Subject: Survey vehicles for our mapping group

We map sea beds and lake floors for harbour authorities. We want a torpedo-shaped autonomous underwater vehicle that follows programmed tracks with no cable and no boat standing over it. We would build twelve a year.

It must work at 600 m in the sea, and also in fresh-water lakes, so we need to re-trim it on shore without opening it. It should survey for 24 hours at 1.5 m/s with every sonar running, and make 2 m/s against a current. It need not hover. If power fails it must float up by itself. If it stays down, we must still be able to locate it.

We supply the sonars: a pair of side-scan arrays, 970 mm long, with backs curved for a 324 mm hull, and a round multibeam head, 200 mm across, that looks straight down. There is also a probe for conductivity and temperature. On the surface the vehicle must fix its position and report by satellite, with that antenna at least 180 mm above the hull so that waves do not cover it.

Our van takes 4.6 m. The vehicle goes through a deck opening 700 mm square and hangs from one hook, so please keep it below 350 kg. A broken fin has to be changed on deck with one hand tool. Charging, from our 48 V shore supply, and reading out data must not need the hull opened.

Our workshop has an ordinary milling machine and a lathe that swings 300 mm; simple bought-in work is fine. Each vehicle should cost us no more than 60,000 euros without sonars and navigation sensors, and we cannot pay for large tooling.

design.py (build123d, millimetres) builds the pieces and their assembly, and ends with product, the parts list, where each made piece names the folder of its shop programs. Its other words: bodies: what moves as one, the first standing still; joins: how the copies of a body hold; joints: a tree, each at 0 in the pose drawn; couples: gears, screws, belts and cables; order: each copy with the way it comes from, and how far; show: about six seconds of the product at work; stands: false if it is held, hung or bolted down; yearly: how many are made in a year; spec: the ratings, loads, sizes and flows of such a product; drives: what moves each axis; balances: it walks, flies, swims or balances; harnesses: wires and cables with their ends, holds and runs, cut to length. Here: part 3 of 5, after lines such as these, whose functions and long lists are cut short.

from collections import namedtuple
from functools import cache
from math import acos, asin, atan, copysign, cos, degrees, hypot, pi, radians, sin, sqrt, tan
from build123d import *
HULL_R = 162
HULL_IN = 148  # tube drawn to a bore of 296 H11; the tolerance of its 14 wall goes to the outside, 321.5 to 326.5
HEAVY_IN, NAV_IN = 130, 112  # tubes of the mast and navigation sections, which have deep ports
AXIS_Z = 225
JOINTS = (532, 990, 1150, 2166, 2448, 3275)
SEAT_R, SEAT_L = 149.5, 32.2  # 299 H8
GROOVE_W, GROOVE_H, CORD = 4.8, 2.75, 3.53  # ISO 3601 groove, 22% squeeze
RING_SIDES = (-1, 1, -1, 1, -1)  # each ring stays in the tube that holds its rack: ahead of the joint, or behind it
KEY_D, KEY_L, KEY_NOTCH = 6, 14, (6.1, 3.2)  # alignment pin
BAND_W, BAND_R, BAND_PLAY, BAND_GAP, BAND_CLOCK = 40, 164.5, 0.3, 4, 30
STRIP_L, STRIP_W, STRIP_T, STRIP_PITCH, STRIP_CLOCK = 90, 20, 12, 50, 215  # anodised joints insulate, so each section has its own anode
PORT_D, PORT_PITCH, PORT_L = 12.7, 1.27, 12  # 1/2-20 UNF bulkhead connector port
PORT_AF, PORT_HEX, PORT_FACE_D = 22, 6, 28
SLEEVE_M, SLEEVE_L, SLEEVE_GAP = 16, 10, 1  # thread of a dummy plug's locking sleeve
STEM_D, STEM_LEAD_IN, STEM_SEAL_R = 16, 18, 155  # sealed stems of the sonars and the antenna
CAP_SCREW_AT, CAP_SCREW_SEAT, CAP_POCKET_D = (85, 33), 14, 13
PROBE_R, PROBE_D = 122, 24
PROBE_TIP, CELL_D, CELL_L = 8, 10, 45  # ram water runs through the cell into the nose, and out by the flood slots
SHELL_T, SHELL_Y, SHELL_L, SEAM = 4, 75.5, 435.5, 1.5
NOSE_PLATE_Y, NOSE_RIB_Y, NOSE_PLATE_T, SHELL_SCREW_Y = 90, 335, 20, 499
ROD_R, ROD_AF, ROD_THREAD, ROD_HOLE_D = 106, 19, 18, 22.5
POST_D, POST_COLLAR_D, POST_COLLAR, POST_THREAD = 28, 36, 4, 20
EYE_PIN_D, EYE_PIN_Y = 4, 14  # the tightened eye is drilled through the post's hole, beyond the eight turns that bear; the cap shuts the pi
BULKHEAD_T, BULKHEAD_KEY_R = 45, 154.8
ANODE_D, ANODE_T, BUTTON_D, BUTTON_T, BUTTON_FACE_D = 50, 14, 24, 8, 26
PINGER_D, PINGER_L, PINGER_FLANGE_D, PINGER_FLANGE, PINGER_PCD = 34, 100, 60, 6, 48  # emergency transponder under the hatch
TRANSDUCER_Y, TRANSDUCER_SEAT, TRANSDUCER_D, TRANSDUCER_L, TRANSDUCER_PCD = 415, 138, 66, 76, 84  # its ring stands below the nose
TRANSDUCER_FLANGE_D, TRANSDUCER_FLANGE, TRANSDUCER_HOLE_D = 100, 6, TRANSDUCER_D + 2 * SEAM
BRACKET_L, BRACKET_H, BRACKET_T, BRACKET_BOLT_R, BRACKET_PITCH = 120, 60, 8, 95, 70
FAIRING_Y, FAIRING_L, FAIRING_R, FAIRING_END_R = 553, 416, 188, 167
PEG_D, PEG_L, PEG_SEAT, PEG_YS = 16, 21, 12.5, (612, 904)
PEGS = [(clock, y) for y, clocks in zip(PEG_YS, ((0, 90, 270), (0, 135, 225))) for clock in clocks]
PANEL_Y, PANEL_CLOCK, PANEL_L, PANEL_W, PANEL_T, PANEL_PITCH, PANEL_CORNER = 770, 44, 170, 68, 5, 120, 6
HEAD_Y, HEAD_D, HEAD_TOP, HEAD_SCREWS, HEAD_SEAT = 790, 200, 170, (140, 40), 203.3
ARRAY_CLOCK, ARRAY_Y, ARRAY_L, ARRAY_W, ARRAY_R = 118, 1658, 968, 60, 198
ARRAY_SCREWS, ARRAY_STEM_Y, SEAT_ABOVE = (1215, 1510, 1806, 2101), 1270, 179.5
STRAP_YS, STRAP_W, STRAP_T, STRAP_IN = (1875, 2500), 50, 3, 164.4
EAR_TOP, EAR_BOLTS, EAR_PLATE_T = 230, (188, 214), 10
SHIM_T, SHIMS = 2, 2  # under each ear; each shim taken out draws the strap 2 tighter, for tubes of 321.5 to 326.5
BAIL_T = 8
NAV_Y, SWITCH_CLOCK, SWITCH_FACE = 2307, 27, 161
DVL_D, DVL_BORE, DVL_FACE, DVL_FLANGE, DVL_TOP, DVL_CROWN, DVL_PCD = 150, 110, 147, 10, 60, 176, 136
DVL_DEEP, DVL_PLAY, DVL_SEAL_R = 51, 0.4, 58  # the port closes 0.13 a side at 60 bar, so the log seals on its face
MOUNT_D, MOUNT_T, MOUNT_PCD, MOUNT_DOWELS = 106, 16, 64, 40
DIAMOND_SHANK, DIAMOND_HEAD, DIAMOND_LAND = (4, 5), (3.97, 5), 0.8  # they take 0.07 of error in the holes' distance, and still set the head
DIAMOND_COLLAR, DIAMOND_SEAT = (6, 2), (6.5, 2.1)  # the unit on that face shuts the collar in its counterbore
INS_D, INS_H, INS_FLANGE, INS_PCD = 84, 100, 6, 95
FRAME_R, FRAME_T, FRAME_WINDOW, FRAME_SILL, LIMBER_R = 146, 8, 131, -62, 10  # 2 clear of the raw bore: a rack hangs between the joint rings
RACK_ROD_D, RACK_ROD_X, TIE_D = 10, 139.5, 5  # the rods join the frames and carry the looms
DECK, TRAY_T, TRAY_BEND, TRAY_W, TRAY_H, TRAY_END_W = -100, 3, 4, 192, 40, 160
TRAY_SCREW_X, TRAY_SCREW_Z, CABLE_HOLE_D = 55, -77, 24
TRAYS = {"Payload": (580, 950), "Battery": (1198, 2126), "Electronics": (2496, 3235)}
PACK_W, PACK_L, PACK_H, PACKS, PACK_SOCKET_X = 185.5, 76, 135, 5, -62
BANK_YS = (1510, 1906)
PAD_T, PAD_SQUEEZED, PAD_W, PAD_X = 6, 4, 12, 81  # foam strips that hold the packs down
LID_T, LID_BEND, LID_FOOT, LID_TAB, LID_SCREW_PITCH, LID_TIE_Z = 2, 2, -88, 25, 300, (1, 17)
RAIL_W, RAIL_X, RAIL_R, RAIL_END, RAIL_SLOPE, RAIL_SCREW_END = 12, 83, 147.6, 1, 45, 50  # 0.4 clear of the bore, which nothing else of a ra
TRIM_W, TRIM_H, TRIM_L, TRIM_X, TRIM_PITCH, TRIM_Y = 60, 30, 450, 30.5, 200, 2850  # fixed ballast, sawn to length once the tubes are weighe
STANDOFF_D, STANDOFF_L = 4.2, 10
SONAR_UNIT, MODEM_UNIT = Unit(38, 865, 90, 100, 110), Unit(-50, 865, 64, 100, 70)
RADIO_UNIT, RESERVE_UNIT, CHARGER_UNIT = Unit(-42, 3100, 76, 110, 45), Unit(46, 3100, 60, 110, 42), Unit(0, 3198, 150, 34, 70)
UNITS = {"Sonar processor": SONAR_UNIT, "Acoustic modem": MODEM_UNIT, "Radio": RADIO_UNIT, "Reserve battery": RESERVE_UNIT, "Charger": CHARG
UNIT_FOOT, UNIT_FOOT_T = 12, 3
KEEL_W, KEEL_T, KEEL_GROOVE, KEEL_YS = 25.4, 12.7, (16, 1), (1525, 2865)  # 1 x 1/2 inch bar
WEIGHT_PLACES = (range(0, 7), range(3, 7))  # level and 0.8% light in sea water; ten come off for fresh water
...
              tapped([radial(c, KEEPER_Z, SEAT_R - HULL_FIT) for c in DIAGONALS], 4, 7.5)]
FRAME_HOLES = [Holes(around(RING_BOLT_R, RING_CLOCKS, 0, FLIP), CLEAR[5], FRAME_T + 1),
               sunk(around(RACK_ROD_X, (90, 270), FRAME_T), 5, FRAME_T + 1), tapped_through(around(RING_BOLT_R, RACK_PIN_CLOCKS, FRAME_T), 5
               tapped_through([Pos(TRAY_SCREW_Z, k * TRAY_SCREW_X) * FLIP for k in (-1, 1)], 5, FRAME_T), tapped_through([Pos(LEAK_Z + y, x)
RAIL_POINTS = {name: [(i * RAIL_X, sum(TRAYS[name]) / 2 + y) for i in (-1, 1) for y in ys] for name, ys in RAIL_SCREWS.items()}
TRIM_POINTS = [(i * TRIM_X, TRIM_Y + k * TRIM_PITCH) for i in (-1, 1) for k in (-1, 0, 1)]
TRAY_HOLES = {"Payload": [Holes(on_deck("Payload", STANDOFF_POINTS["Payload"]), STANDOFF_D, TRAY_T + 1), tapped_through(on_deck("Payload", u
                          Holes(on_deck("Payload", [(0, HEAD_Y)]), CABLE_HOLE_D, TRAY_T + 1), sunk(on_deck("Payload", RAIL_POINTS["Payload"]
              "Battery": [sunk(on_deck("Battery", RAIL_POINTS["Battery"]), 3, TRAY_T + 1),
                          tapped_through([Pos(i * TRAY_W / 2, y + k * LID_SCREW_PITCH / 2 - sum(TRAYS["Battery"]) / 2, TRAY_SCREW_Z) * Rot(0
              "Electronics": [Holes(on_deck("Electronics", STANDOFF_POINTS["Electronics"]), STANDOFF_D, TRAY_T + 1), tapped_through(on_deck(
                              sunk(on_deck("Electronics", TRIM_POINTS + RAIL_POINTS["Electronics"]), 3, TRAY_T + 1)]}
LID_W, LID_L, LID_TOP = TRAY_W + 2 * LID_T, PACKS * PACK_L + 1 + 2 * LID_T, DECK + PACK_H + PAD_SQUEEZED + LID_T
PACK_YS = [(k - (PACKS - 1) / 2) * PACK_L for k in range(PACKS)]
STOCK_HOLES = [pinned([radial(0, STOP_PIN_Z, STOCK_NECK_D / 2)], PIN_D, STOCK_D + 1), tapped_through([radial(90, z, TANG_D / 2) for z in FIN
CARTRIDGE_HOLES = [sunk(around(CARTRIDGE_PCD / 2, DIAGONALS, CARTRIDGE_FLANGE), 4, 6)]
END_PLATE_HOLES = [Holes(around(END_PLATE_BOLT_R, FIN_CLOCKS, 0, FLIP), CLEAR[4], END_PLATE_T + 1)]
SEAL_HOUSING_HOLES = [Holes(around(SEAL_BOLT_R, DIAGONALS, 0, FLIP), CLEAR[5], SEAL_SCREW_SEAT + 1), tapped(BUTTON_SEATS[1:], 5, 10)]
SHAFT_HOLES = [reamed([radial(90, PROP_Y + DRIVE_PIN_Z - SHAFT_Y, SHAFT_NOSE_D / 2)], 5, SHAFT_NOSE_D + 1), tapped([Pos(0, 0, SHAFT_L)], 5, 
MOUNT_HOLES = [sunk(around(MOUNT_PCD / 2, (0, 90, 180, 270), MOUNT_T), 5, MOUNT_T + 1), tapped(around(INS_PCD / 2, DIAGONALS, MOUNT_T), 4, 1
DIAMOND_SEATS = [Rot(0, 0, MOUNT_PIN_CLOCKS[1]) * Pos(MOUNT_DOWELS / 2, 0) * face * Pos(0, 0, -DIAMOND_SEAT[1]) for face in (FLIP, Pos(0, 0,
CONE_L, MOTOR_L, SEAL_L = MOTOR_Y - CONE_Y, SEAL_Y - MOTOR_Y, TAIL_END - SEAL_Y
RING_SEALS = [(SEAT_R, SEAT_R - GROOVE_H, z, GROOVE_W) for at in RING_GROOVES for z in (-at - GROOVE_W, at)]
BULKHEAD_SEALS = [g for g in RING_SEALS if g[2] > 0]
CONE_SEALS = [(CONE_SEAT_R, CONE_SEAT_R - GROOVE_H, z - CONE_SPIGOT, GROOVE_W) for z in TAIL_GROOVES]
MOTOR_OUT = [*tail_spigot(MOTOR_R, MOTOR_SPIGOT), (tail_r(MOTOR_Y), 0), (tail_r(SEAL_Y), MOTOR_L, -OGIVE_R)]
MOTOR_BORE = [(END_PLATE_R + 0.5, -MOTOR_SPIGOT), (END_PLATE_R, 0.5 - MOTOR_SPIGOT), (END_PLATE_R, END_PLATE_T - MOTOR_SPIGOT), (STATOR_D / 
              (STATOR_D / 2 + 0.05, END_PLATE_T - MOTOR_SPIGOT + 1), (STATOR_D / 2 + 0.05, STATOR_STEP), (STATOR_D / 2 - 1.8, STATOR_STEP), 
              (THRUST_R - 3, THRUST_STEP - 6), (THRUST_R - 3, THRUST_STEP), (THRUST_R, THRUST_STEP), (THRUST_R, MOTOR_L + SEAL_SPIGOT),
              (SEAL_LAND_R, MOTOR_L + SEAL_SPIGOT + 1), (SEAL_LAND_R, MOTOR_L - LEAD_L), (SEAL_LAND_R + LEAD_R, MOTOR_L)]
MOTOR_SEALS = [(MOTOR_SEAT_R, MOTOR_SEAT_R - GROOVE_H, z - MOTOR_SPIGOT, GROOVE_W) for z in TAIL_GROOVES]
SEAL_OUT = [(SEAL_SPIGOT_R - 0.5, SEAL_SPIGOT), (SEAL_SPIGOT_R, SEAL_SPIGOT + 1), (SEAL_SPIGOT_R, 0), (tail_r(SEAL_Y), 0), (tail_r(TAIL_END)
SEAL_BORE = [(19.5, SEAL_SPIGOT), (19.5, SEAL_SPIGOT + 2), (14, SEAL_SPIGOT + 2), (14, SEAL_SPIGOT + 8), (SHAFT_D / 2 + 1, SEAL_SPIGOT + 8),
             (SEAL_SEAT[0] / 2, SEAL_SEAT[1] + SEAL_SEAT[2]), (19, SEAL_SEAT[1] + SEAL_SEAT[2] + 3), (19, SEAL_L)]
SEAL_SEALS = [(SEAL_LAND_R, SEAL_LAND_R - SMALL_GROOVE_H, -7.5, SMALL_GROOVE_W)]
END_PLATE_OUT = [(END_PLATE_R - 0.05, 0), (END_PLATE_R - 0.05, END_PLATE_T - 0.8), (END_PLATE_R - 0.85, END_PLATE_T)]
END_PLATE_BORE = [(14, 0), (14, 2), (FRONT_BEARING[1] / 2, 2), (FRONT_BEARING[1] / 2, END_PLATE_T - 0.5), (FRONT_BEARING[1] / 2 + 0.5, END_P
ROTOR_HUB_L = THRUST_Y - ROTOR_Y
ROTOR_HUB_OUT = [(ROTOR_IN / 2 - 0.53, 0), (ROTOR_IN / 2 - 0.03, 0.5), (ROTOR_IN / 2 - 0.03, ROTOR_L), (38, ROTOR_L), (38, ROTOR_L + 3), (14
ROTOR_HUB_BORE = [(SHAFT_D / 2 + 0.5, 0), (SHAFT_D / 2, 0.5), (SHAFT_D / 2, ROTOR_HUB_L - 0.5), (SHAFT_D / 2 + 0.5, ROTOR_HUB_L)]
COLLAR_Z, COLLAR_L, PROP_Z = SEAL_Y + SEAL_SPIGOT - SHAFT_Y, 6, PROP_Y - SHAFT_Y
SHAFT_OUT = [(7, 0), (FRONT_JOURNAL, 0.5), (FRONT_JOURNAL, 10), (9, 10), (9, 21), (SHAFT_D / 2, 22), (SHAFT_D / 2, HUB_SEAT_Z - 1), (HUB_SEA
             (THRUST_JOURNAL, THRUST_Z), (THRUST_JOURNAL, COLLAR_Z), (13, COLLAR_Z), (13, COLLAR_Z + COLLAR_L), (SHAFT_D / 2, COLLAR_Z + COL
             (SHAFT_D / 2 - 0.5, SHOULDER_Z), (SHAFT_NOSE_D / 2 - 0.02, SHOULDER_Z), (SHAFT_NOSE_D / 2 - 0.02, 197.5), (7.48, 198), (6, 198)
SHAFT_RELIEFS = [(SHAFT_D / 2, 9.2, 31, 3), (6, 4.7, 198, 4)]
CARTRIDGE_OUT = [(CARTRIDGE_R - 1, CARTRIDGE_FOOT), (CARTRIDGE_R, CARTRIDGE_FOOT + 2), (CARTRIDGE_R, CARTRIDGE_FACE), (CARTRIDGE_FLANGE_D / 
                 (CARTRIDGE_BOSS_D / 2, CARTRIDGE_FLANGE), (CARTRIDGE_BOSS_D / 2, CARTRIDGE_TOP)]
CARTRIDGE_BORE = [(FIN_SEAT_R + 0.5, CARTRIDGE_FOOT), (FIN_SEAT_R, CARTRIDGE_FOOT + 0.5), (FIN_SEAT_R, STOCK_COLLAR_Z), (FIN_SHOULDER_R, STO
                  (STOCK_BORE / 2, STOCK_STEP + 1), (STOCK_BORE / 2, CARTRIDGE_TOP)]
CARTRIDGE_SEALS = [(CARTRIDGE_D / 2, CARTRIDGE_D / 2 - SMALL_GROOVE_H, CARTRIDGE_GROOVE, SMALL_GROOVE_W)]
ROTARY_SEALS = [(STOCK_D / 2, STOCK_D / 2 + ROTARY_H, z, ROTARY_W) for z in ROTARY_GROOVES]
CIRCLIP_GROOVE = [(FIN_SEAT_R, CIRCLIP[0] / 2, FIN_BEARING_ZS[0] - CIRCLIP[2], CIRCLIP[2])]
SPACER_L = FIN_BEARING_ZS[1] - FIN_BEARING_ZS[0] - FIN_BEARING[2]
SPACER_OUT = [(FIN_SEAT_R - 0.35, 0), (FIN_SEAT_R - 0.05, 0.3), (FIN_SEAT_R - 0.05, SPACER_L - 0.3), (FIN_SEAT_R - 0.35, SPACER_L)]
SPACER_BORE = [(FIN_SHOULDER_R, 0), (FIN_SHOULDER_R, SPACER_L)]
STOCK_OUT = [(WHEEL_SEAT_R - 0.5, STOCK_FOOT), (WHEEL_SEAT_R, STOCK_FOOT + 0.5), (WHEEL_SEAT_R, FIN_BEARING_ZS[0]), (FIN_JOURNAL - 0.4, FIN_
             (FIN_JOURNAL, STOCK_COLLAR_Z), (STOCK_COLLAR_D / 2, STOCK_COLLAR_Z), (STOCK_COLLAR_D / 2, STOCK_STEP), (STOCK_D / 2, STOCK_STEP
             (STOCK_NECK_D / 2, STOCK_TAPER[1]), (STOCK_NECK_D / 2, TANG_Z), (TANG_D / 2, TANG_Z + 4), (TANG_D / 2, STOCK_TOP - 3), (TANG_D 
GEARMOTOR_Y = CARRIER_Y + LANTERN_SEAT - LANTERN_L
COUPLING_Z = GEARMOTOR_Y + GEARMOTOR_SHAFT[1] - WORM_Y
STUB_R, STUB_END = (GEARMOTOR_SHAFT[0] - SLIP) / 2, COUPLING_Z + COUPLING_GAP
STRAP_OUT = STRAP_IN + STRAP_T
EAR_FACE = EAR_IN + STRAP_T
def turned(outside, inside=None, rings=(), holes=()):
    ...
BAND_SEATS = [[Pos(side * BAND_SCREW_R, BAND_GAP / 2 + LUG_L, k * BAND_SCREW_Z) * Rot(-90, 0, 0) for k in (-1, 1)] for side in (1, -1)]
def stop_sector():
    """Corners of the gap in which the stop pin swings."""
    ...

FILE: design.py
def make_fin_cartridge():
    with BuildPart() as cartridge:
        revolve(section(CARTRIDGE_OUT, CARTRIDGE_BORE), Axis.Z)
        revolve(grooves(CARTRIDGE_SEALS + ROTARY_SEALS + CIRCLIP_GROOVE), Axis.Z, mode=CUT)
        extrude(outline(stop_sector(), Plane.XY.offset(CARTRIDGE_FLANGE)), CARTRIDGE_TOP - CARTRIDGE_FLANGE, mode=CUT)
        add(bores(CARTRIDGE_HOLES), mode=CUT)
    return cartridge.part


def make_bearing_spacer():
    return turned(SPACER_OUT, SPACER_BORE)


def make_fin_shaft():
    with BuildPart() as shaft:
        revolve(section(STOCK_OUT), Axis.Z)
        with Locations((0, 0, STOCK_FOOT)):
            Cylinder(MAGNET_D / 2 + 0.05, MAGNET_T, align=ON, mode=CUT)
        with BuildSketch(Plane(radial(0, WHEEL_KEY_Z, WHEEL_SEAT_D / 2 - WHEEL_KEYWAY_SHAFT))):
            SlotOverall(WHEEL_KEY[1], WHEEL_KEY[0])
        extrude(amount=WHEEL_KEY[0], mode=CUT)
        with Locations(radial(180, WHEEL_SET_Z, WHEEL_SEAT_D / 2 - SET_FLAT)):
            Box(SET_FLAT_W, WHEEL_SEAT_D, SET_FLAT, align=ON, mode=CUT)
        add(bores(STOCK_HOLES), mode=CUT)
    return shaft.part


FIN_HOLES = [Holes([radial(90, z, FIN_SCREW_SEAT) for z in FIN_SCREWS], FIN_SCREW_HOLE, 23, sink=SUNK_HEAD * 4)]


def make_fin():
    with BuildPart() as fin:
        loft([foil(Plane.XY.offset(z), *row) for z, *row in FIN_ROWS], ruled=True)
        with Locations((FIN_Y - OGIVE_Y, 0, HULL_R - OGIVE_R)):
            Cylinder(OGIVE_R + FIN_GAP, 40, rotation=(90, 0, 0), mode=CUT)  # the root follows the tail
        revolve(section([(STOCK_NECK_D / 2 + 0.15, 0), (STOCK_NECK_D / 2 + 0.15, TANG_Z + 1), (TANG_D / 2 + 0.15, TANG_Z + 5), (TANG_D / 2 + 0.15, STOCK_TOP + 1)]), Axis.Z, mode=CUT)
        add(bores(FIN_HOLES), mode=CUT)
    return fin.part


# ================================================================ propeller drive
def make_motor_housing():
    with BuildPart() as housing:
        add(turned(MOTOR_OUT, MOTOR_BORE, MOTOR_SEALS, MOTOR_HOUSING_HOLES))
        with Locations(BUTTON_SEATS[0]):
            Cylinder(BUTTON_FACE_D / 2, 20, align=ON, mode=CUT)
    return housing.part


def make_seal_housing():
    with BuildPart() as housing:
        add(turned(SEAL_OUT, SEAL_BORE, SEAL_SEALS, SEAL_HOUSING_HOLES))
        with Locations(*around(SEAL_BOLT_R, DIAGONALS, SEAL_SCREW_SEAT)):
            Cylinder(5, SEAL_L, align=ON, mode=CUT)
        with Locations(BUTTON_SEATS[1]):
            Cylinder(BUTTON_FACE_D / 2, 20, align=ON, mode=CUT)
    return housing.part


def end_window(clock):
    with BuildSketch() as window:
        with BuildLine(mode=Mode.PRIVATE):
            middle = CenterArc((0, 0), PHASE_R, clock - END_WINDOW_ARC / 2, END_WINDOW_ARC)
        SlotArc(middle, END_WINDOW_W)
    return window.sketch


def make_motor_end_plate():
    with BuildPart() as plate:
        add(turned(END_PLATE_OUT, END_PLATE_BORE, holes=END_PLATE_HOLES))
        for clock in WIRE_CLOCKS:
            extrude(end_window(clock), END_PLATE_T, mode=CUT)
    return plate.part


def make_propeller_shaft():
    with BuildPart() as shaft:
        add(turned(SHAFT_OUT, None, SHAFT_RELIEFS, SHAFT_HOLES))
        with BuildSketch(Plane(radial(0, SHAFT_KEY_Y - SHAFT_Y, SHAFT_D / 2 - KEYWAY_SHAFT))):
            SlotOverall(SHAFT_KEY[1], SHAFT_KEY[0])
        extrude(amount=SHAFT_KEY[0], mode=CUT)
    return shaft.part


def make_rotor_hub():
    with BuildPart() as hub:
        revolve(section(ROTOR_HUB_OUT, ROTOR_HUB_BORE), Axis.Z)
        Box(SHAFT_D / 2 + KEYWAY_HUB, SHAFT_KEY[0], ROTOR_HUB_L, align=(Align.MIN, Align.CENTER, Align.MIN), mode=CUT)
    return hub.part


def make_propeller():
    with BuildPart() as propeller:
        revolve(outline([(0, 0), *SPINNER]), Axis.Z)
        Box(2 * HUB_D + 2, BLADE_ROOT_W, HUB_L, align=ON, mode=Mode.INTERSECT)  # the blades' roots fill the spinner's slots
        Cylinder(HUB_D / 2, HUB_L, align=ON)
        for side in (1, -1):
            loft([foil(Plane((side * r, 0, HUB_L / 2), (0, -side * 2 * pi * r, -PROP_PITCH), (side, 0, 0)), chord / 2, chord, thick) for r, chord, thick in BLADE_ROWS])
        Hole(SHAFT_NOSE_D / 2 + 0.1)
        Cone(SHAFT_NOSE_D / 2 + 0.6, SHAFT_NOSE_D / 2, 0.6, align=ON, mode=CUT)
        Box(5.2, 37, DRIVE_PIN_Z + 3, align=ON, mode=CUT)
    return propeller.part


SPINNER_SEAT = SHAFT_L - PROP_Z + 20


def make_spinner():
    with BuildPart() as spinner:
        revolve(outline([(0, 0), *SPINNER]), Axis.Z)
        revolve(section([(HUB_D / 2 + 0.2, 0), (HUB_D / 2 + 0.2, HUB_L + 0.3), (13.5, HUB_L + 0.3), (13.5, SHAFT_L - PROP_Z), (CLEAR[5] / 2, SHAFT_L - PROP_Z),
                         (CLEAR[5] / 2, SPINNER_SEAT), (5, SPINNER_SEAT), (5, SPINNER_SEAT + 20)]), Axis.Z, mode=CUT)
        Box(2 * HUB_D + 2, BLADE_ROOT_W + 0.6, HUB_L + 0.3, align=ON, mode=CUT)
    return spinner.part


# ================================================================ standard parts
@cache
def make_screw(name):
    kind, size = name.split()
    m, length = map(float, size[1:].split("x"))
    tip, rim = 0.12 * m, {"ISO4762": CAP_HEAD.get(m, (0,))[0], "ISO10642": SUNK_HEAD * m, "ISO7045": {2.5: 5, 3: 5.6}.get(m, 0), "ISO4026": m, "ISO4017": m}[kind] / 2
    head = {"ISO4762": [(m / 2, 0), (rim, 0), (rim, 0.9 * m), (0.9 * rim, m)], "ISO10642": [(m / 2, m / 2 - rim), (rim, 0)],
            "ISO7045": [(m / 2, 0), (rim, 0), (rim, 0.36 * m), (0.57 * rim, 0.8 * m)]}.get(kind, [(m / 2, 0)])
    with BuildPart() as screw:
        revolve(section([(m / 2 - tip, -length), (m / 2, tip - length), *head]), Axis.Z)
        with BuildSketch(Plane.XY.offset(head[-1][1])):
            RegularPolygon({"ISO4762": 0.4, "ISO10642": 0.31, "ISO4017": 0.8}.get(kind, 0.25) * m, 6, major_radius=False)
        extrude(amount=0.64 * m) if kind == "ISO4017" else extrude(amount=-0.45 * m, mode=CUT)
    return screw.part


@cache
def make_dowel(d, length):
    return turned([(0.4 * d, 0), (d / 2, d / 10), (d / 2, length - d / 10), (0.4 * d, length)])


def make_diamond_pin():
    """Its collar stands on z = 0; its head is relieved to two lands that face along y."""
    (shank, deep), (collar, thick), (head, high) = DIAMOND_SHANK, DIAMOND_COLLAR, DIAMOND_HEAD
    tip = (sqrt(head**2 - DIAMOND_LAND**2) + DIAMOND_LAND / tan(radians(30))) / 2
    waist = tip * tan(radians(30))
    with BuildPart() as pin:
        revolve(section([(0.4 * shank, -deep), (shank / 2, shank / 10 - deep), (shank / 2, 0), (collar / 2, 0), (collar / 2, thick),
                         (head / 2, thick), (head / 2, thick + high - 1), (head / 2 - 0.5, thick + high)]), Axis.Z)
        with BuildSketch(Plane.XY.offset(thick)):
            Circle(shank)
            Polygon((waist, 0), (0, tip), (-waist, 0), (0, -tip), align=None, mode=CUT)
        extrude(amount=high, mode=CUT)
    return pin.part


@cache
def make_o_ring(bore, cord):
    with BuildPart() as ring:
        Torus((bore + cord) / 2, cord / 2)
    return ring.part


def make_washer(bore, d, t):
    return turned([(d / 2, 0), (d / 2, t)], [(bore / 2, 0), (bore / 2, t)] if bore else None)


def make_lock_nut(m, flats, hexagon, high):
    with BuildPart() as nut:
        with BuildSketch():
            RegularPolygon(flats / 2, 6, major_radius=False)
        extrude(amount=hexagon)
        Cylinder(0.46 * flats, high, align=ON)
        Hole(m / 2)
    return nut.part


def raceway(r, bore, d, wide):
    """The track of the balls, by which one ring holds the other."""
    ball = 0.14 * (d - bore)
    return [(r, wide / 2 - 0.8 * ball), (r, wide / 2 + 0.8 * ball, ball)]


def make_inner_ring(bore, d, wide):
    r, rim = bore / 2, bore / 2 + 0.16 * (d - bore)
    return turned([(rim, 0), *raceway(rim, bore, d, wide), (rim, wide)], [(r + 0.4, 0), (r, 0.4), (r, wide - 0.4), (r + 0.4, wide)])


def make_outer_ring(bore, d, wide):  # with its balls and shields
    r, gap, rim = d / 2, bore / 2 + 0.16 * (d - bore) + 0.03, d / 2 - 0.14 * (d - bore)
    with BuildPart() as ring:
        revolve(outline([(r - 0.4, wide), (r, wide - 0.4), (r, 0.4), (r - 0.4, 0), (rim, 0), (rim, 0.3), (gap, 0.3), *raceway(gap, bore, d, wide), (gap, wide - 0.3), (rim, wide - 0.3), (rim, wide)]), Axis.Z)
    return ring.part


def make_circlip():
    with BuildPart() as clip:
        with BuildSketch():
            Circle(CIRCLIP[0] / 2)
            with Locations((0, -0.5)):
                Circle(CIRCLIP[0] / 2 - 2.9, mode=CUT)
            with Locations((-5.2, -14.7), (5.2, -14.7)):
                Circle(2.7)
                Circle(1.25, mode=CUT)
            Rectangle(5.4, CIRCLIP[0], align=(Align.CENTER, Align.MAX), mode=CUT)
        extrude(amount=CIRCLIP[1])
    return clip.part


def make_shaft_nut():
    with BuildPart() as nut:
        add(make_washer(SHAFT_D, 32, 6))
        with PolarLocations(16, 4):
            Box(4, 4, 12, mode=CUT)
    return nut.part


def make_key(wide, length):
    with BuildPart() as key:
        with BuildSketch():
            SlotOverall(length, wide)
        extrude(amount=wide)
    return key.part


def make_nose_eye():
    with BuildPart() as bolt:
        revolve(section([(7, -27), (8, -26), (8, 0), (17.5, 0), (17.5, 5.5), (4, 11.5)]), Axis.Z)
        with Locations(Location((0, 0, 31), (90, 0, 0))):
            Torus(24.5, 7)
        with Locations(radial(90, -POST_COLLAR - EYE_PIN_Y)):
            Hole(EYE_PIN_D / 2)
    return bolt.part


def make_stack_standoff():
    up, down = (Align.CENTER, Align.CENTER, Align.MIN), (Align.CENTER, Align.CENTER, Align.MAX)
    with BuildPart() as standoff:
        Cylinder(0.59 * STACK_AF, STACK_L, align=up)
        chamfer(standoff.edges().filter_by(GeomType.CIRCLE), 0.08 * STACK_AF)  # turned ends, which cut the hexagon's corners
        with BuildSketch():
            RegularPolygon(STACK_AF / 2, 6, major_radius=False, rotation=30)
        extrude(amount=STACK_L, mode=Mode.INTERSECT)
        with Locations((0, 0, STACK_L)):
            Cylinder(STACK_M / 2, STACK_DEPTH, align=down, mode=Mode.SUBTRACT)  # female thread, at its major diameter
        Cylinder(STACK_M / 2 - 0.65 * STACK_PITCH, 1.5 * STACK_PITCH, align=down)  # undercut
        with Locations((0, 0, -1.5 * STACK_PITCH)):
            Cylinder(STACK_M / 2, STACK_STUD - 1.5 * STACK_PITCH, align=down)  # stud
        chamfer(standoff.edges().group_by(Axis.Z)[0], 0.6 * STACK_PITCH)
    return standoff.part


# ================================================================ bought drives
def make_gearmotor():
    r = GEARMOTOR_D / 2
    with BuildPart() as motor:
        revolve(section([(16, -GEARMOTOR_L), (16, -90), (r - 0.1, -90), (r - 0.1, -33), (r, -33), (r, 0), (GEARMOTOR_BOSS[0] / 2, 0), (GEARMOTOR_BOSS[0] / 2, GEARMOTOR_BOSS[1])]), Axis.Z)  # encoder, motor, gearhead
        Hole(GEARMOTOR_SHAFT[0] / 2 + 0.05, 7.2)
        with PolarLocations(GEARMOTOR_PCD / 2, 4, 45):
            Hole(1.5, 7)
        with Locations((0, 0, -GEARMOTOR_L)):
            Box(6.5, 16, 5, align=UNDER)
            Box(4.7, 14, 5, align=UNDER, mode=CUT)
    return motor.part


def make_gearmotor_shaft():
    d, length = GEARMOTOR_SHAFT
    with BuildPart() as shaft:
        revolve(section([(d / 2, -7), (d / 2, length - 0.4), (d / 2 - 0.4, length)]), Axis.Z)
        with Locations((d - 1, 0, length)):
            Box(d, d, 15, align=UNDER, mode=CUT)
    return shaft.part


def make_coupling_hub():
    with BuildPart() as hub:
        Cylinder(COUPLING_D / 2, COUPLING_TENON, align=ON)
        Box(COUPLING_D, COUPLING_TENON, COUPLING_TENON, align=ON, mode=Mode.INTERSECT)
        chamfer(hub.edges().filter_by(Axis.X).group_by(Axis.Z)[-1], 0.4)
        Cylinder(COUPLING_D / 2, COUPLING_HUB, align=UNDER)
        Hole(GEARMOTOR_SHAFT[0] / 2)
        with Locations(radial(0, -COUPLING_HUB / 2)):
            Cylinder(2, COUPLING_D, align=ON, mode=CUT)
    return hub.part


def make_coupling_disc():
    thick = COUPLING_GAP - 2 * COUPLING_FLOAT
    with BuildPart() as disc:
        Cylinder(COUPLING_D / 2, thick)
        with Locations(Pos(0, 0, -thick / 2), Pos(0, 0, thick / 2) * Rot(0, 0, 90)):
            Box(COUPLING_D + 1, COUPLING_TENON, 2 * COUPLING_TENON, mode=CUT)
    return disc.part


PHASE_LEADS = [polar(PHASE_R, WIRE_CLOCKS[1] + k * 6) for k in (-1, 0, 1)]
HALL_LEAD, LEAD_END = polar(PHASE_R, WIRE_CLOCKS[0]), -WINDING - 4


def make_stator():
    r, coil = STATOR_D / 2, STATOR_IN / 2 + 1.3
    with BuildPart() as stator:
        revolve(section([(r - 2.8, -WINDING), (r - 2.8, 0), (r, 0), (r, STATOR_L - 0.5), (r - 0.5, STATOR_L), (r - 2.8, STATOR_L), (r - 2.8, STATOR_L + WINDING)],
                        [(coil, -WINDING), (coil, 0), (STATOR_IN / 2, 0), (STATOR_IN / 2, STATOR_L), (coil, STATOR_L), (coil, STATOR_L + WINDING)]), Axis.Z)
        with Locations(*[(x, y, LEAD_END) for x, y in PHASE_LEADS]):
            Cylinder(1.7, 5, align=ON)
        with Locations(Pos(*HALL_LEAD, LEAD_END) * Rot(0, 0, WIRE_CLOCKS[0])):
            Box(7, 18, 5, align=ON)  # Hall sensors
    return stator.part


def make_rotor():
    with BuildPart() as rotor:
        revolve(section([(ROTOR_D / 2, 0), (ROTOR_D / 2, ROTOR_L)], [(ROTOR_IN / 2, 0), (ROTOR_IN / 2, ROTOR_L - 0.5), (ROTOR_IN / 2 + 0.5, ROTOR_L)]), Axis.Z)
        with PolarLocations(ROTOR_D / 2, 28):
            Box(7, 0.5, ROTOR_L, align=ON, mode=CUT)  # between the magnets
    return rotor.part


def make_seal_seat():
    return turned([(SEAL_SEAT[0] / 2 - 0.6, 0), (SEAL_SEAT[0] / 2, 0.6), (SEAL_SEAT[0] / 2, SEAL_SEAT[2])], [(SHAFT_D / 2 + 0.75, 0), (SHAFT_D / 2 + 0.75, SEAL_SEAT[2])])


def make_seal_head():  # its spring stands between the carbon face and the thrust washer
    length = PROP_Y - THRUST_WASHER[2] - SEAL_Y - SEAL_SEAT[1] - SEAL_SEAT[2]
    return turned([(14, 0), (14, 3), (17, 3), (17, 14), (15.5, 14), (15.5, length - 3), (17, length - 3), (17, length)], [(SHAFT_D / 2, 0), (SHAFT_D / 2, length)])


# ================================================================ bought sensors and units
MOUTHS = {"Micro-Fit 2x1": (5, 8, 6), "Micro-Fit 2x2": (8, 8, 6), "Mini-Fit 2x2": (10.4, 10.4, 9), "JST PH 6": (14.4, 5, 4.5), "JST PH 12": (26.4, 5, 4.5), "JST XH 3": (10.4, 6.2, 5), "RJ45": (11.9, 6.9, 13),
          "SMA": (6.4, 4), "M8 3": (8.4, 7), "M8 4": (8.4, 7), "M8 8": (8.4, 7), "M12 4": (8.2, 9)}  # width and height, or diameter; depth


def socket(kind, mouth):
    """The room for a plug."""
    *size, deep = MOUTHS[kind]
    with BuildPart() as room:
        with BuildSketch(Plane(mouth)):
            Rectangle(*size) if len(size) > 1 else Circle(size[0] / 2)
        extrude(amount=-deep)
    return room.part


def on_front(u, x, z):
    return Pos(x, -u.l / 2, z) * Rot(90, 0, 0)


UNIT_SOCKETS = {
    "Sonar processor": {"sonar": (PLUGS["sonar"][0], on_front(SONAR_UNIT, 4, 60)), "data": ("RJ45", Pos(-28, -30, SONAR_UNIT.h)), "head": ("M8 8", Pos(0, -30, SONAR_UNIT.h)),
                        "port": ("M8 4", Pos(28, 0, SONAR_UNIT.h)), "starboard": ("M8 4", Pos(-28, 15, SONAR_UNIT.h))},
    "Acoustic modem": {"modem": (PLUGS["modem"][0], on_front(MODEM_UNIT, 18, 55)), "transducer": ("M8 3", on_front(MODEM_UNIT, -18, 55))},
    "Radio": {"radio": (PLUGS["radio"][0], on_front(RADIO_UNIT, -8, 35)), "satellite": ("SMA", Pos(-20, 10, RADIO_UNIT.h)), "wifi": ("SMA", Pos(5, 10, RADIO_UNIT.h))},
    "Reserve battery": {"reserve": (PLUGS["reserve"][0], on_front(RESERVE_UNIT, 8, 33))},
    "Charger": {"charger": (PLUGS["charger"][0], on_front(CHARGER_UNIT, 60, 58))},
}
BULKHEAD_SOCKET = Pos(0, 0, -BULKHEAD_T - 1) * FLIP
ETHERNET_SOCKETS = [Location(Plane((-43.5, PC104_Y + y, 9.3), (0, 1, 0), (-1, 0, 0))) for y in (-12, 12)]
SERIAL_SOCKET = Pos(36, PC104_Y, 8) * Rot(0, 0, 90)
DVL_SOCKET, INS_SOCKET = radial(0, 76, DVL_BORE / 2), radial(0, INS_H / 2, INS_D / 2)  # both face the open end of their section


def penetrator(body, wall, plug=None):
    """A unit for a 1/2-20 port: thread, hexagon with an O-ring groove, its body above, and a socket in its dry end."""
    with BuildPart() as unit:
        revolve(section([(5.4, -wall - 1), (5.4, -PORT_L), (PORT_D / 2, -PORT_L), (PORT_D / 2, body[0][1]), *body]), Axis.Z)
        with BuildSketch():
            RegularPolygon(PORT_AF / 2, 6, major_radius=False)
        extrude(amount=body[0][1])
        revolve(grooves([(7.5, 9.9, 0, 1.4)]), Axis.Z, mode=CUT)
        if plug:
            add(socket(plug, Pos(0, 0, -wall - 1) * FLIP), mode=CUT)
    return unit.part

WET_CONNECTOR_L = 42  # with its moulded plug


def make_wet_connector(plug):
    return penetrator([(8, PORT_HEX), (8, 14), (11, 14), (11, 34), (5, WET_CONNECTOR_L)], BULKHEAD_T, plug)


def make_pressure_sensor():
    return penetrator([(10.5, PORT_HEX), (10.5, 48), (7, 52)], BULKHEAD_T, "M8 4")


def make_vacuum_port():
    return penetrator([(8, PORT_HEX), (8, 14), (10.5, 14), (10.5, 28)], PORT_L)


def make_relief_valve():
    with BuildPart() as valve:
        add(penetrator([(10, PORT_HEX), (10, 22), (8, 24)], PORT_L))
        with Locations((0, 0, 15)):
            Cylinder(2.5, PORT_AF, rotation=(90, 0, 0), mode=CUT)  # outlets; the poppet is not drawn
    return valve.part


def make_magnetic_switch():
    return penetrator([(10.5, PORT_HEX), (10.5, 13), (8, 16)], SWITCH_FACE - HULL_IN, "M8 3")


def make_hull_socket():  # with its dummy plug off, a 22 mm box spanner goes over it
    return penetrator([(SLEEVE_M / 2, PORT_HEX), (SLEEVE_M / 2, PORT_HEX + SLEEVE_L)], SOCKET_FACE - HEAVY_IN)


def make_dummy_plug(d, high):
    return turned([(d / 2, SLEEVE_GAP), (d / 2, high - 3), (d / 2 - 3, high)], [(SLEEVE_M / 2, SLEEVE_GAP), (SLEEVE_M / 2, SLEEVE_L), (0, SLEEVE_L), (0, high)])


def make_whip():
    high = WHIP_TOP - MAST_FACE
    return penetrator([(9, PORT_HEX), (9, 30), (WHIP_D / 2, 40), (WHIP_D / 2, high - 3), (3, high)], MAST_FACE - HEAVY_IN)


def make_strobe():
    high = STROBE_TOP - STROBE_FACE
    return penetrator([(10.5, STROBE_HEX), (17, STROBE_HEX + 4), (17, 40), (STROBE_D / 2, 62), (STROBE_D / 2, high - 34), (11.5, high - 32), (11.5, high - 6), (6, high)], STROBE_FACE - CONE_IN)


def stem(foot, top, seal):
    """Half section of a stem that passes the hull, with its O-ring groove."""
    r = STEM_D / 2 - 0.03
    return section([(r - 0.6, foot), (r, foot + 1.5), (r, seal - 1.35), (6.4, seal - 1.35), (6.4, seal + 1.35), (r, seal + 1.35), (r, top)])


STEM_FOOT, STALK_FOOT, STALK_SEAL = HULL_IN + 0.5, HEAVY_IN - 1, MAST_FACE - 8
ARRAY_SOCKET = Pos(ARRAY_Y - ARRAY_STEM_Y, 0, STEM_FOOT) * FLIP  # below the bore's face, so that the battery rack slides over it


def make_side_scan_array():
    with BuildPart() as array:
        with BuildSketch(Plane.XZ):
            with Locations((0, HULL_IN)):
                Trapezoid(ARRAY_L + 8, ARRAY_R - HULL_IN, 65, align=(Align.CENTER, Align.MIN))
        extrude(amount=ARRAY_W / 2, both=True)
        fillet(array.edges().filter_by(lambda e: e.center().Z > HULL_IN + 1), 9)
        Cylinder(HULL_R, ARRAY_L + 10, rotation=(0, 90, 0), mode=CUT)
        with Locations((ARRAY_Y - STRAP_YS[0], 0, 0)):
            Cylinder(STRAP_OUT + 1, STRAP_W + 4, rotation=(0, 90, 0), mode=CUT)  # it bridges the strap
        with Locations(*[(ARRAY_Y - y, 0, ARRAY_R) for y in ARRAY_SCREWS]):
            CounterBoreHole(CLEAR[5] / 2, 5, ARRAY_R - SEAT_ABOVE)
        at = Pos(ARRAY_Y - ARRAY_STEM_Y, 0, 0)
        revolve(at * stem(STEM_FOOT, HULL_R + 2, STEM_SEAL_R), Axis(at))
        add(socket("M8 4", ARRAY_SOCKET), mode=CUT)
    return array.part


def make_sonar_head():
    with BuildPart() as head:
        with Locations((0, 0, HEAD_TOP)):
            Cylinder(HEAD_D / 2, AXIS_Z - HEAD_TOP, align=ON)
        fillet(head.edges().group_by(Axis.Z)[-1], 8)
        with Locations(*grid(*HEAD_SCREWS, AXIS_Z)):
            CounterBoreHole(CLEAR[5] / 2, 5, AXIS_Z - HEAD_SEAT)
        revolve(stem(STEM_FOOT, HEAD_TOP, STEM_SEAL_R), Axis.Z)
    return head.part


def make_antenna():
    with BuildPart() as antenna:
        with BuildSketch(Plane.XY.offset(POD_Z + POD_WALL)):
            Ellipse(POD_L / 2 - POD_WALL - 0.4, POD_W / 2 - POD_WALL - 0.4)
        extrude(amount=POD_H - POD_WALL - 3)
        revolve(stem(STALK_FOOT, POD_Z + POD_WALL, STALK_SEAL), Axis.Z)
    return antenna.part


DVL_GROOVE = (DVL_SEAL_R, DVL_SEAL_R + GROOVE_W, DVL_FACE, GROOVE_H)


def make_doppler_log():
    r = DVL_BORE / 2 - DVL_PLAY
    with BuildPart() as log:
        revolve(section([(r - 1, DVL_TOP), (r, DVL_TOP + 2), (r, DVL_FACE), (DVL_D / 2, DVL_FACE), (DVL_D / 2, DVL_FACE + DVL_FLANGE), (59, DVL_FACE + DVL_FLANGE), (59, DVL_FACE + DVL_FLANGE + 3), (12, DVL_CROWN)]), Axis.Z)
        revolve(grooves([DVL_GROOVE]), Axis.Z, mode=CUT)
        with Locations(*[Rot(0, 0, c) * Pos(35, 0, DVL_CROWN - 11) * Rot(0, 20, 0) for c in DIAGONALS]):
            Cylinder(20, 10, align=ON, mode=CUT)  # four beams
        for places, d in ((around(MOUNT_PCD / 2, (0, 90, 180, 270), DVL_TOP), 5), (around(MOUNT_DOWELS / 2, (135, 315), DVL_TOP), 4)):
            with Locations(*places):
                Hole(d / 2, 11 if d == 5 else 6)
        with Locations(*around(DVL_PCD / 2, DIAGONALS, DVL_FACE + DVL_FLANGE)):
            Hole(CLEAR[6] / 2, DVL_FLANGE)
        add(socket("M12 4", DVL_SOCKET), mode=CUT)
    return log.part


def make_inertial_unit():
    with BuildPart() as unit:
        revolve(section([(MOUNT_D / 2, 0), (MOUNT_D / 2, INS_FLANGE), (INS_D / 2, INS_FLANGE), (INS_D / 2, INS_H - 3), (INS_D / 2 - 3, INS_H)]), Axis.Z)
        with PolarLocations(INS_PCD / 2, 4, 45):
            Hole(CLEAR[4] / 2)
        with PolarLocations(MOUNT_DOWELS / 2, 2, 45):
            Hole(2.01, 7)
        add(socket("M12 4", INS_SOCKET), mode=CUT)
    return unit.part


PROBE_L = 80


def make_water_probe():
    tip = PROBE_TIP - NOSE_PLATE_Y - NOSE_PLATE_T
    with BuildPart() as probe:
        revolve(section([(10, tip), (11, tip + 1), (11, 2 - NOSE_PLATE_T), (PROBE_D / 2, 2 - NOSE_PLATE_T), (PROBE_D / 2, 0), (19, 0), (19, PROBE_L - 12), (6, PROBE_L)]), Axis.Z)
        with Locations((0, 0, tip)):
            Cylinder(CELL_D / 2, CELL_L, align=ON, mode=CUT)
        with Locations((0, 0, tip + CELL_L - CELL_D / 2)):
            Cylinder(0.4 * CELL_D, PROBE_D, rotation=(90, 0, 0), mode=CUT)  # the cell's outlets
    return probe.part


def make_modem_transducer():
    r, flange = TRANSDUCER_D / 2, TRANSDUCER_FLANGE_D / 2
    with BuildPart() as unit:
        revolve(section([(flange, 0), (flange, TRANSDUCER_FLANGE), (r, TRANSDUCER_FLANGE), (r, TRANSDUCER_L - 10), (r - 10, TRANSDUCER_L, -10)]), Axis.Z)
        with PolarLocations(TRANSDUCER_PCD / 2, 3):
            Hole(CLEAR[5] / 2)
    return unit.part


def make_transponder():
    r, flange = PINGER_D / 2, PINGER_FLANGE_D / 2
    with BuildPart() as unit:
        revolve(section([(flange, 0), (flange, PINGER_FLANGE), (r, PINGER_FLANGE), (r, PINGER_L - 5), (r - 5, PINGER_L, -5)]), Axis.Z)
        with PolarLocations(PINGER_PCD / 2, 3):
            Hole(CLEAR[5] / 2)
    return unit.part


def make_strip_anode():
    with BuildPart() as anode:
        Box(STRIP_L, STRIP_W, STRIP_T, align=ON)
        chamfer(anode.edges().filter_by(Axis.Y).group_by(Axis.Z)[-1], 9)
        add(bores([STRIP_SCREWS]), mode=CUT)
    return anode.part


def make_anode():
    return turned([(ANODE_D / 2, 0), (ANODE_D / 2, ANODE_T - 6), (ANODE_D / 2 - 6, ANODE_T, -6)], [(CLEAR[6] / 2, 0), (CLEAR[6] / 2, ANODE_T / 2), (6, ANODE_T / 2), (6, ANODE_T)])


def make_button_anode():
    return turned([(BUTTON_D / 2, 0), (BUTTON_D / 2, BUTTON_T - 4), (BUTTON_D / 2 - 4, BUTTON_T, -4)], holes=[sunk([Pos(0, 0, BUTTON_T)], 5, BUTTON_T + 1)])


def make_battery_pack():
    with BuildPart() as pack:
        Box(PACK_W, PACK_L, PACK_H, align=ON)
        fillet(pack.edges().filter_by(Axis.Y), 5)
        add(socket(PLUGS["pack"][0], Pos(PACK_SOCKET_X, 0, PACK_H)), mode=CUT)
    return pack.part


def make_unit(name):
    """A bought unit's case, with its sockets and a foot at each end."""
    u = UNITS[name]
    with BuildPart() as case:
        Box(u.w, u.l, u.h, align=ON)
        fillet(case.edges().filter_by(Axis.Z), 4)
        Box(u.w, u.l + 2 * UNIT_FOOT, UNIT_FOOT_T, align=ON)
        with Locations(*[(x - u.x, y - u.y) for x, y in unit_feet(u)]):
            Hole(CLEAR[3] / 2)
        add([socket(*entry) for entry in UNIT_SOCKETS[name].values()], mode=CUT)
    return case.part


def make_computer():
    with BuildPart() as module:
        with Locations((0, PC104_Y)):
            Box(90, 96, 1.6, align=ON)
            Box(44, 44, 14, align=ON)  # heat sink
            with Locations((0, 0, 5)), GridLocations(6, 0, 7, 1):
                Box(3, 44, 10, align=ON, mode=CUT)
        with Locations(PC104_BUS):
            Box(81, 5, STACK_L - 8.8, align=UNDER)  # bus plug
        with Locations((-35, PC104_Y - 12), (-35, PC104_Y + 12)):
            Box(17, 17, 17, align=ON)  # Ethernet sockets
        with Locations((36, PC104_Y)):
            Box(6.6, 28, 8, align=ON)  # serial ports
        add([socket(PLUGS["serial"][0], SERIAL_SOCKET), *[socket("RJ45", mouth) for mouth in ETHERNET_SOCKETS]], mode=CUT)
        with Locations(*PC104_HOLES):
            Hole(1.6)
    return module.part


# ================================================================ where each copy stands
def each(frames, *places):
    return [frame * at for frame in frames for at in places]


def up(*heights):
    return [Pos(0, 0, z) for z in heights]


def in_grooves(rings):
    return up(*[z + w / 2 for _, _, z, w in rings])


def facing_forward(y, z=0):
    return inboard(0, y, z) * Rot(90, 0, 0)


def deck_places(points, z):
    return [inboard(x, y, z) for x, y in points]


SECTIONS = [station(y) for y in JOINTS]
RINGS = [at if side > 0 else at * FLIP for at, side in zip(SECTIONS[1:], RING_SIDES)]
BANDS = [station(y, BAND_CLOCK + turn) for y in JOINTS for turn in (0, 180)]
SHELLS, CONE, MOTOR, SEAL, CARRIER, CORE = (station(y) for y in (SHELL_Y, CONE_Y, MOTOR_Y, SEAL_Y, CARRIER_Y, CARRIER_Y + CARRIER_T))
CARTRIDGES = [station(FIN_Y) * radial(c, 0) for c in FIN_CLOCKS]
FINS = [at * Rot(0, 0, angle) for at, angle in zip(CARTRIDGES, FIN_SET)]
WORMS = [station(WORM_Y) * axis * Rot(0, 0, -TEETH * angle) for axis, angle in zip(WORM_AXES, FIN_SET)]
COUPLING_HUBS = each(WORMS, Pos(0, 0, COUPLING_Z), Pos(0, 0, STUB_END) * Rot(0, 0, 90) * FLIP)
SHAFT, PROPELLER = station(SHAFT_Y, PROP_CLOCK), station(PROP_Y, PROP_CLOCK)
ARRAYS = [station(ARRAY_Y) * radial(s * ARRAY_CLOCK, 0) for s in (1, -1)]
HEAD, PANEL, MAST, DVL = (station(y) * radial(c, 0) for y, c in ((HEAD_Y, 180), (PANEL_Y, PANEL_CLOCK), (MAST_Y, 0), (NAV_Y, 180)))
MOUNT = DVL * Pos(0, 0, DVL_TOP) * FLIP
PEG_SEATS = [station(y) * radial(c, 0, HULL_R) for c, y in PEGS]
CHIN = station(TRANSDUCER_Y) * radial(180, 0)
KEELS = [station(y) * radial(180, 0, KEEL_SEAT) for y in KEEL_YS]
WEIGHTS = [rail * WEIGHT_SEATS[k] for rail, places in zip(KEELS, WEIGHT_PLACES) for k in places]
STRIP_SEATS = [station(y) * radial(c, 0, HULL_R) for c, y in STRIPS]
BOARD_Z, BUS_Z, TAIL_BOARD_Y = DECK - TRAY_T + STANDOFF_L, LID_TOP - LID_T + STANDOFF_L, CONE_Y - CONE_SPIGOT - STANDOFF_L
COMPUTER_Z = BOARD_Z + MAIN_BOARD.t + STACK_L
EARS = [inboard(0, y, h) * Rot(0, 90, 0) for y in STRAP_YS for h in EAR_BOLTS]
FRAMES = [at for front, back in TRAYS.values() for at in (station(front) * FLIP, station(back))]
LEAKS = [facing_forward(front - FRAME_T, LEAK_Z) for front, _ in TRAYS.values()]
RAILS = {"Payload": "Payload rail", "Battery": "Tray rail", "Electronics": "Electronics rail"}
BOARDS = [(inboard(0, PAYLOAD_Y, BOARD_Z), PAYLOAD_BOARD), *[(inboard(BUS_X, y, BUS_Z), BUS_BOARD) for y in BANK_YS], (inboard(0, POWER_Y, BOARD_Z), POWER_BOARD),
          (inboard(0, MAIN_Y, BOARD_Z), MAIN_BOARD), (facing_forward(TAIL_BOARD_Y), TAIL_BOARD)]
PORTS = [*each([SECTIONS[0]], *BULKHEAD_PORTS), SECTIONS[3] * SWITCH_SEAT, *each([SECTIONS[5]], SHORE_SEAT, DATA_SEAT, WHIP_SEAT), CONE * STROBE_SEAT]
PORT_UNITS = ["Transducer connector", "Wet connector", "Pressure sensor", "Vacuum port", "Relief valve", "Magnetic switch", "Shore socket", "Data socket", "Whip", "Strobe"]

AT = {
    "Payload hull": SECTIONS[:1], "Extension hull": SECTIONS[1:2], "Main hull": SECTIONS[2:3], "Navigation hull": SECTIONS[3:4], "Electronics hull": SECTIONS[4:5], "Mast hull": SECTIONS[5:],
    "Bulkhead": SECTIONS[:1], "Joint ring": RINGS, "Ring screw": each(RINGS, *RING_HOLES[3].places),
    "Joint seal": each(SECTIONS[:1], *in_grooves(BULKHEAD_SEALS)) + each(SECTIONS[1:], *in_grooves(RING_SEALS)),
    "Joint pin": each(SECTIONS[1:], radial(0, 0, SEAT_R - KEY_L / 2)),
    "Bulkhead pin": [SECTIONS[0] * Pos(BULKHEAD_KEY_R, 0, -5)],
    "Band half": BANDS, "Band screw": each(BANDS, *BAND_SEATS[0]),
    "Nose cap": [station(0)], "Tow post": [station(0)],
    "Cap washer": each([station(CAP_SCREW_SEAT)], *CAP_SCREWS), "Cap screw": each([station(CAP_SCREW_SEAT - 1.6)], *CAP_SCREWS),
    "Nose eye": [station(-POST_COLLAR) * FLIP], "Eye pin": [station(0) * radial(90, EYE_PIN_Y, -13)],
    "Tow washer": [station(NOSE_PLATE_Y + NOSE_PLATE_T)], "Tow nut": [station(NOSE_PLATE_Y + NOSE_PLATE_T + M12_WASHER[2])],
    "Transponder": [station(NOSE_RIB_Y + NOSE_PLATE_T)], "Transponder screw": each([station(NOSE_RIB_Y + PINGER_FLANGE)], *NOSE_RIB_HOLES[2].places),
    "Nose plate": [station(NOSE_PLATE_Y)], "Nose rib": [station(NOSE_RIB_Y)], "Foam block": [station(NOSE_PLATE_Y + NOSE_PLATE_T)],
    "Nose rod": each([station(NOSE_PLATE_Y + NOSE_PLATE_T, c) for c in DIAGONALS], Pos(ROD_R, 0, 0) * Rot(0, 0, 30)),
    "Rod screw": each([station(NOSE_PLATE_Y)], *NOSE_PLATE_HOLES[0].places),
    "Port shell": [SHELLS], "Starboard shell": [SHELLS], **dict.fromkeys(("Lower shell", "Lower port shell"), [station(SHELL_Y, 180)]), "Hatch": [SHELLS],
    "Shell screw": each([SHELLS], *shell_screws(NOSE_SPOTS).places),
    "Water probe": [station(NOSE_PLATE_Y + NOSE_PLATE_T) * Pos(PROBE_R, 0, 0)],
    "Transducer bracket": [CHIN], "Bracket screw": each([station(NOSE_RIB_Y + BRACKET_T)], *NOSE_RIB_HOLES[0].places),
    "Modem transducer": each([CHIN], *up(TRANSDUCER_SEAT)), "Transducer screw": each([CHIN * Pos(0, 0, TRANSDUCER_FLANGE)], *BRACKET_HOLES[0].places),
    **{name: [at] for name, at in zip(PORT_UNITS, PORTS)},
    "Shore plug": each([SECTIONS[5] * SHORE_SEAT], *up(PORT_HEX)), "Data plug": each([SECTIONS[5] * DATA_SEAT], *up(PORT_HEX)),
    "Port seal": each(PORTS, *up(0.7)),
    "Anode": [SECTIONS[0] * BULKHEAD_HOLES[2].places[0], SECTIONS[5] * ANODE_SEAT, CONE * TAIL_ANODE_SEAT], "Button anode": [at * seat for at, seat in zip((MOTOR, SEAL), BUTTON_SEATS)],
    "Strip anode": STRIP_SEATS, "Strip screw": each(STRIP_SEATS, *STRIP_SCREWS.places),
    "Keel rail": KEELS, "Rail screw": each(KEELS, *KEEL_HOLES[0].places), "Trim weight": WEIGHTS, "Weight screw": each(WEIGHTS, *WEIGHT_HOLES[0].places),
    "Fairing": [station(FAIRING_Y)], "Fairing peg": PEG_SEATS, "Peg screw": each(PEG_SEATS, *up(PEG_SEAT)),
    "Side panel": [PANEL], "Panel screw": [PANEL * Pos(k * PANEL_PITCH / 2, 0, SEAT_ABOVE) for k in (-1, 1)],
    "Head saddle": [HEAD], "Sonar head": [HEAD], "Head screw": each([HEAD], *grid(*HEAD_SCREWS, HEAD_SEAT)),
    "Side scan array": ARRAYS, "Array screw": each(ARRAYS, *[Pos(ARRAY_Y - y, 0, SEAT_ABOVE) for y in ARRAY_SCREWS]),
    "Stem seal": each([HEAD], *up(STEM_SEAL_R)) + each(ARRAYS, Pos(ARRAY_Y - ARRAY_STEM_Y, 0, STEM_SEAL_R)) + each([MAST], *up(STALK_SEAL)),
    **dict.fromkeys(("Strap", "Strap liner", "Bail saddle"), [station(y) for y in STRAP_YS]),
    "Bail": [Location(Plane((-BAIL_T / 2, STRAP_YS[0], AXIS_Z), (0, 1, 0), (1, 0, 0)))],
    "Ear plate": [station(y) * Rot(turn, 0, 0) * Pos(0, 0, EAR_FACE) for y in STRAP_YS for turn in (-90, 90)],
    "Strap shim": [station(y) * Rot(turn, 0, 0) * Pos(0, 0, BAIL_T / 2 + k * SHIM_T) for k in range(SHIMS) for y in STRAP_YS for turn in (-90, 90)],
    "Bail bolt": each(EARS, *up(EAR_FACE + EAR_PLATE_T)), "Bail nut": each(EARS, FLIP * Pos(0, 0, EAR_FACE + EAR_PLATE_T)),
    "Rack frame": FRAMES, "Rack screw": each(FRAMES, *FRAME_HOLES[1].places), "Rack pin": each(FRAMES[::2], *FRAME_HOLES[2].places),
    **{name + " rod": each([station(front)], *around(RACK_ROD_X, (90, 270), 0)) for name, (front, _) in TRAYS.items()},
    "Frame screw": each([station(back) for _, back in TRAYS.values()], *FRAME_HOLES[0].places),
    **{name + " tray": [inboard(0, sum(ends) / 2)] for name, ends in TRAYS.items()},
    "Tray screw": [inboard(k * TRAY_SCREW_X, y + way * TRAY_T, TRAY_SCREW_Z) * Rot(-90 * way, 0, 0) for ends in TRAYS.values() for y, way in zip(ends, (1, -1)) for k in (-1, 1)],
    **{rail: each([inboard(0, sum(TRAYS[name]) / 2, DECK - TRAY_T)], *PolarLocations(RAIL_X, 2)) for name, rail in RAILS.items()},
    "Trim bar": [inboard(i * TRIM_X, TRIM_Y, DECK - TRAY_T) for i in (-1, 1)],
    "Keel screw": deck_places(sum(RAIL_POINTS.values(), TRIM_POINTS), DECK),
    "Battery pack": [inboard(0, bank + y, DECK) for bank in BANK_YS for y in PACK_YS],
    "Battery pad": [inboard(i * PAD_X, y, DECK + PACK_H) for y in BANK_YS for i in (-1, 1)], "Battery lid": [inboard(0, y) for y in BANK_YS],
    "Lid screw": each(each([inboard(0, sum(TRAYS["Battery"]) / 2)], *TRAY_HOLES["Battery"][1].places), *up(LID_T)),
    "Payload board": [BOARDS[0][0]], "Bus board": [at for at, _ in BOARDS[1:3]], "Power board": [BOARDS[3][0]], "Main board": [BOARDS[4][0]], "Tail board": [BOARDS[5][0]],
    "Standoff": [at * Pos(x, y, -STANDOFF_L) for at, size in BOARDS for x, y in size.holes],
    "Board screw": [at * Pos(*p, size.t + (STACK_L + 1.6) * (p in PC104_HOLES)) for at, size in BOARDS for p in size.holes],
    "Stack spacer": [inboard(x, MAIN_Y + y, COMPUTER_Z - STACK_L) for x, y in PC104_HOLES], "Computer": [inboard(0, MAIN_Y, COMPUTER_Z)],
    "Leak probe": LEAKS, "Probe screw": each(LEAKS, *[Pos(*p, LEAK_BOARD.t) for p in LEAK_BOARD.holes]),
    **{name: [inboard(u.x, u.y, DECK)] for name, u in UNITS.items()},
    "Unit screw": deck_places([p for u in UNITS.values() for p in unit_feet(u)], DECK + UNIT_FOOT_T),
    "Doppler log": [DVL], "Doppler seal": each([DVL], *in_grooves([DVL_GROOVE])),
    "Doppler screw": each([DVL], *around(DVL_PCD / 2, DIAGONALS, DVL_FACE + DVL_FLANGE)),
    "Inertial mount": [MOUNT], "Mount screw": each([MOUNT], *MOUNT_HOLES[0].places), "Mount dowel": [MOUNT * Pos(0, 0, -MOUNT_T - 6) * MOUNT_HOLES[2].places[0]],
    "Diamond pin": each([MOUNT], *DIAMOND_SEATS),
    "Inertial unit": each([MOUNT], *up(MOUNT_T)), "Inertial screw": each([MOUNT * Pos(0, 0, INS_FLANGE)], *MOUNT_HOLES[1].places),
    "Mast": [MAST], "Antenna": [MAST], "Mast cap": each([MAST], *up(POD_Z + POD_H)),
    "Mast screw": [MAST * Pos(x, y, MAST_FACE + FOOT_T) for x, y in MAST_SCREWS],
    "Fin housing": [CONE], "Cone seal": each([CONE], *in_grooves(CONE_SEALS)), "Cone screw": each([station(CONE_SCREW_Y)], *CONE_SCREWS),
    "Board plate": [facing_forward(CONE_Y - CONE_SPIGOT)], "Plate screw": each([station(CONE_Y - PLATE_T)], *FIN_HOUSING_HOLES[2].places),
    "Carrier": [CARRIER], "Carrier post": [CORE], "Carrier bridge": each([CORE], *up(CORE_L)),

    "Carrier screw": each([CARRIER], *around(CARRIER_BOLT_R, CARRIER_CLOCKS, 0, FLIP)),
    "Post screw": [CARRIER * FLIP, CORE * Pos(0, 0, CORE_L + BRIDGE_T)],
    "Carrier dowel": each([CORE], *around(CORE_DOWELS / 2, (90, 270), -6), *around(CORE_DOWELS / 2, (90, 270), CORE_L - 6), *around(CARRIER_BOLT_R, CARRIER_DOWEL, -6)),
    "Fin sensor board": each([CORE], *SENSOR_SEATS), "Tail probe": [CARRIER * SUMP_SEAT],
    "Sensor screw": each(each([CORE], *CORE_HOLES[2].places) + each([CARRIER], *SUMP_HOLES[0].places), *up(SENSOR_BOARD.t)),
    "Gearmotor": each([station(GEARMOTOR_Y)], *WORM_AXES), "Gearmotor shaft": each(WORMS, *up(GEARMOTOR_Y - WORM_Y)), "Gearmotor screw": each([CARRIER], *GEARMOTOR_SCREWS),
    "Motor lantern": each([station(GEARMOTOR_Y)], *WORM_AXES), "Coupling hub": COUPLING_HUBS, "Coupling disc": each(WORMS, *up(COUPLING_Z + COUPLING_GAP / 2)),
    "Worm": WORMS, "Worm set screw": each(COUPLING_HUBS, radial(0, -COUPLING_HUB / 2, GEARMOTOR_SHAFT[0] / 2 - SET_FLAT + SET_L)),
    "Worm shim": each([station(WORM_Y + WORM_L + WORM_PLAY)], *WORM_AXES),
    **dict.fromkeys(("Worm bearing inner", "Worm bearing outer"), each(WORMS, *up(0, WORM_L - WORM_BEARING[2]))),
    "Fin cartridge": CARTRIDGES, "Cartridge screw": each(CARTRIDGES, *CARTRIDGE_HOLES[0].places),
    "Cartridge seal": each(CARTRIDGES, *in_grooves(CARTRIDGE_SEALS)), "Rotary seal": each(CARTRIDGES, *in_grooves(ROTARY_SEALS)),
    **dict.fromkeys(("Fin bearing inner", "Fin bearing outer"), each(CARTRIDGES, *up(FIN_BEARING_ZS[0]))),
    **dict.fromkeys(("Fin thrust bearing inner", "Fin thrust bearing outer"), each(CARTRIDGES, *up(FIN_BEARING_ZS[1]))),
    "Bearing spacer": each(CARTRIDGES, *up(FIN_BEARING_ZS[1] - SPACER_L)), "Circlip": each(CARTRIDGES, *up(FIN_BEARING_ZS[0] - CIRCLIP[1])),
    "Fin": FINS, "Fin shaft": FINS, "Worm wheel": each(FINS, *up(WHEEL_Z)), "Sensor magnet": each(FINS, *up(STOCK_FOOT)),
    "Wheel key": each(FINS, radial(0, WHEEL_KEY_Z, WHEEL_SEAT_D / 2 - WHEEL_KEYWAY_SHAFT)), "Wheel set screw": each(FINS, radial(180, WHEEL_SET_Z, WHEEL_SEAT_D / 2 - SET_FLAT + SET_L)),
    "Stop pin": each(FINS, radial(0, STOP_PIN_Z, 2 - STOCK_NECK_D / 2)), "Fin screw": each(FINS, *FIN_HOLES[0].places),
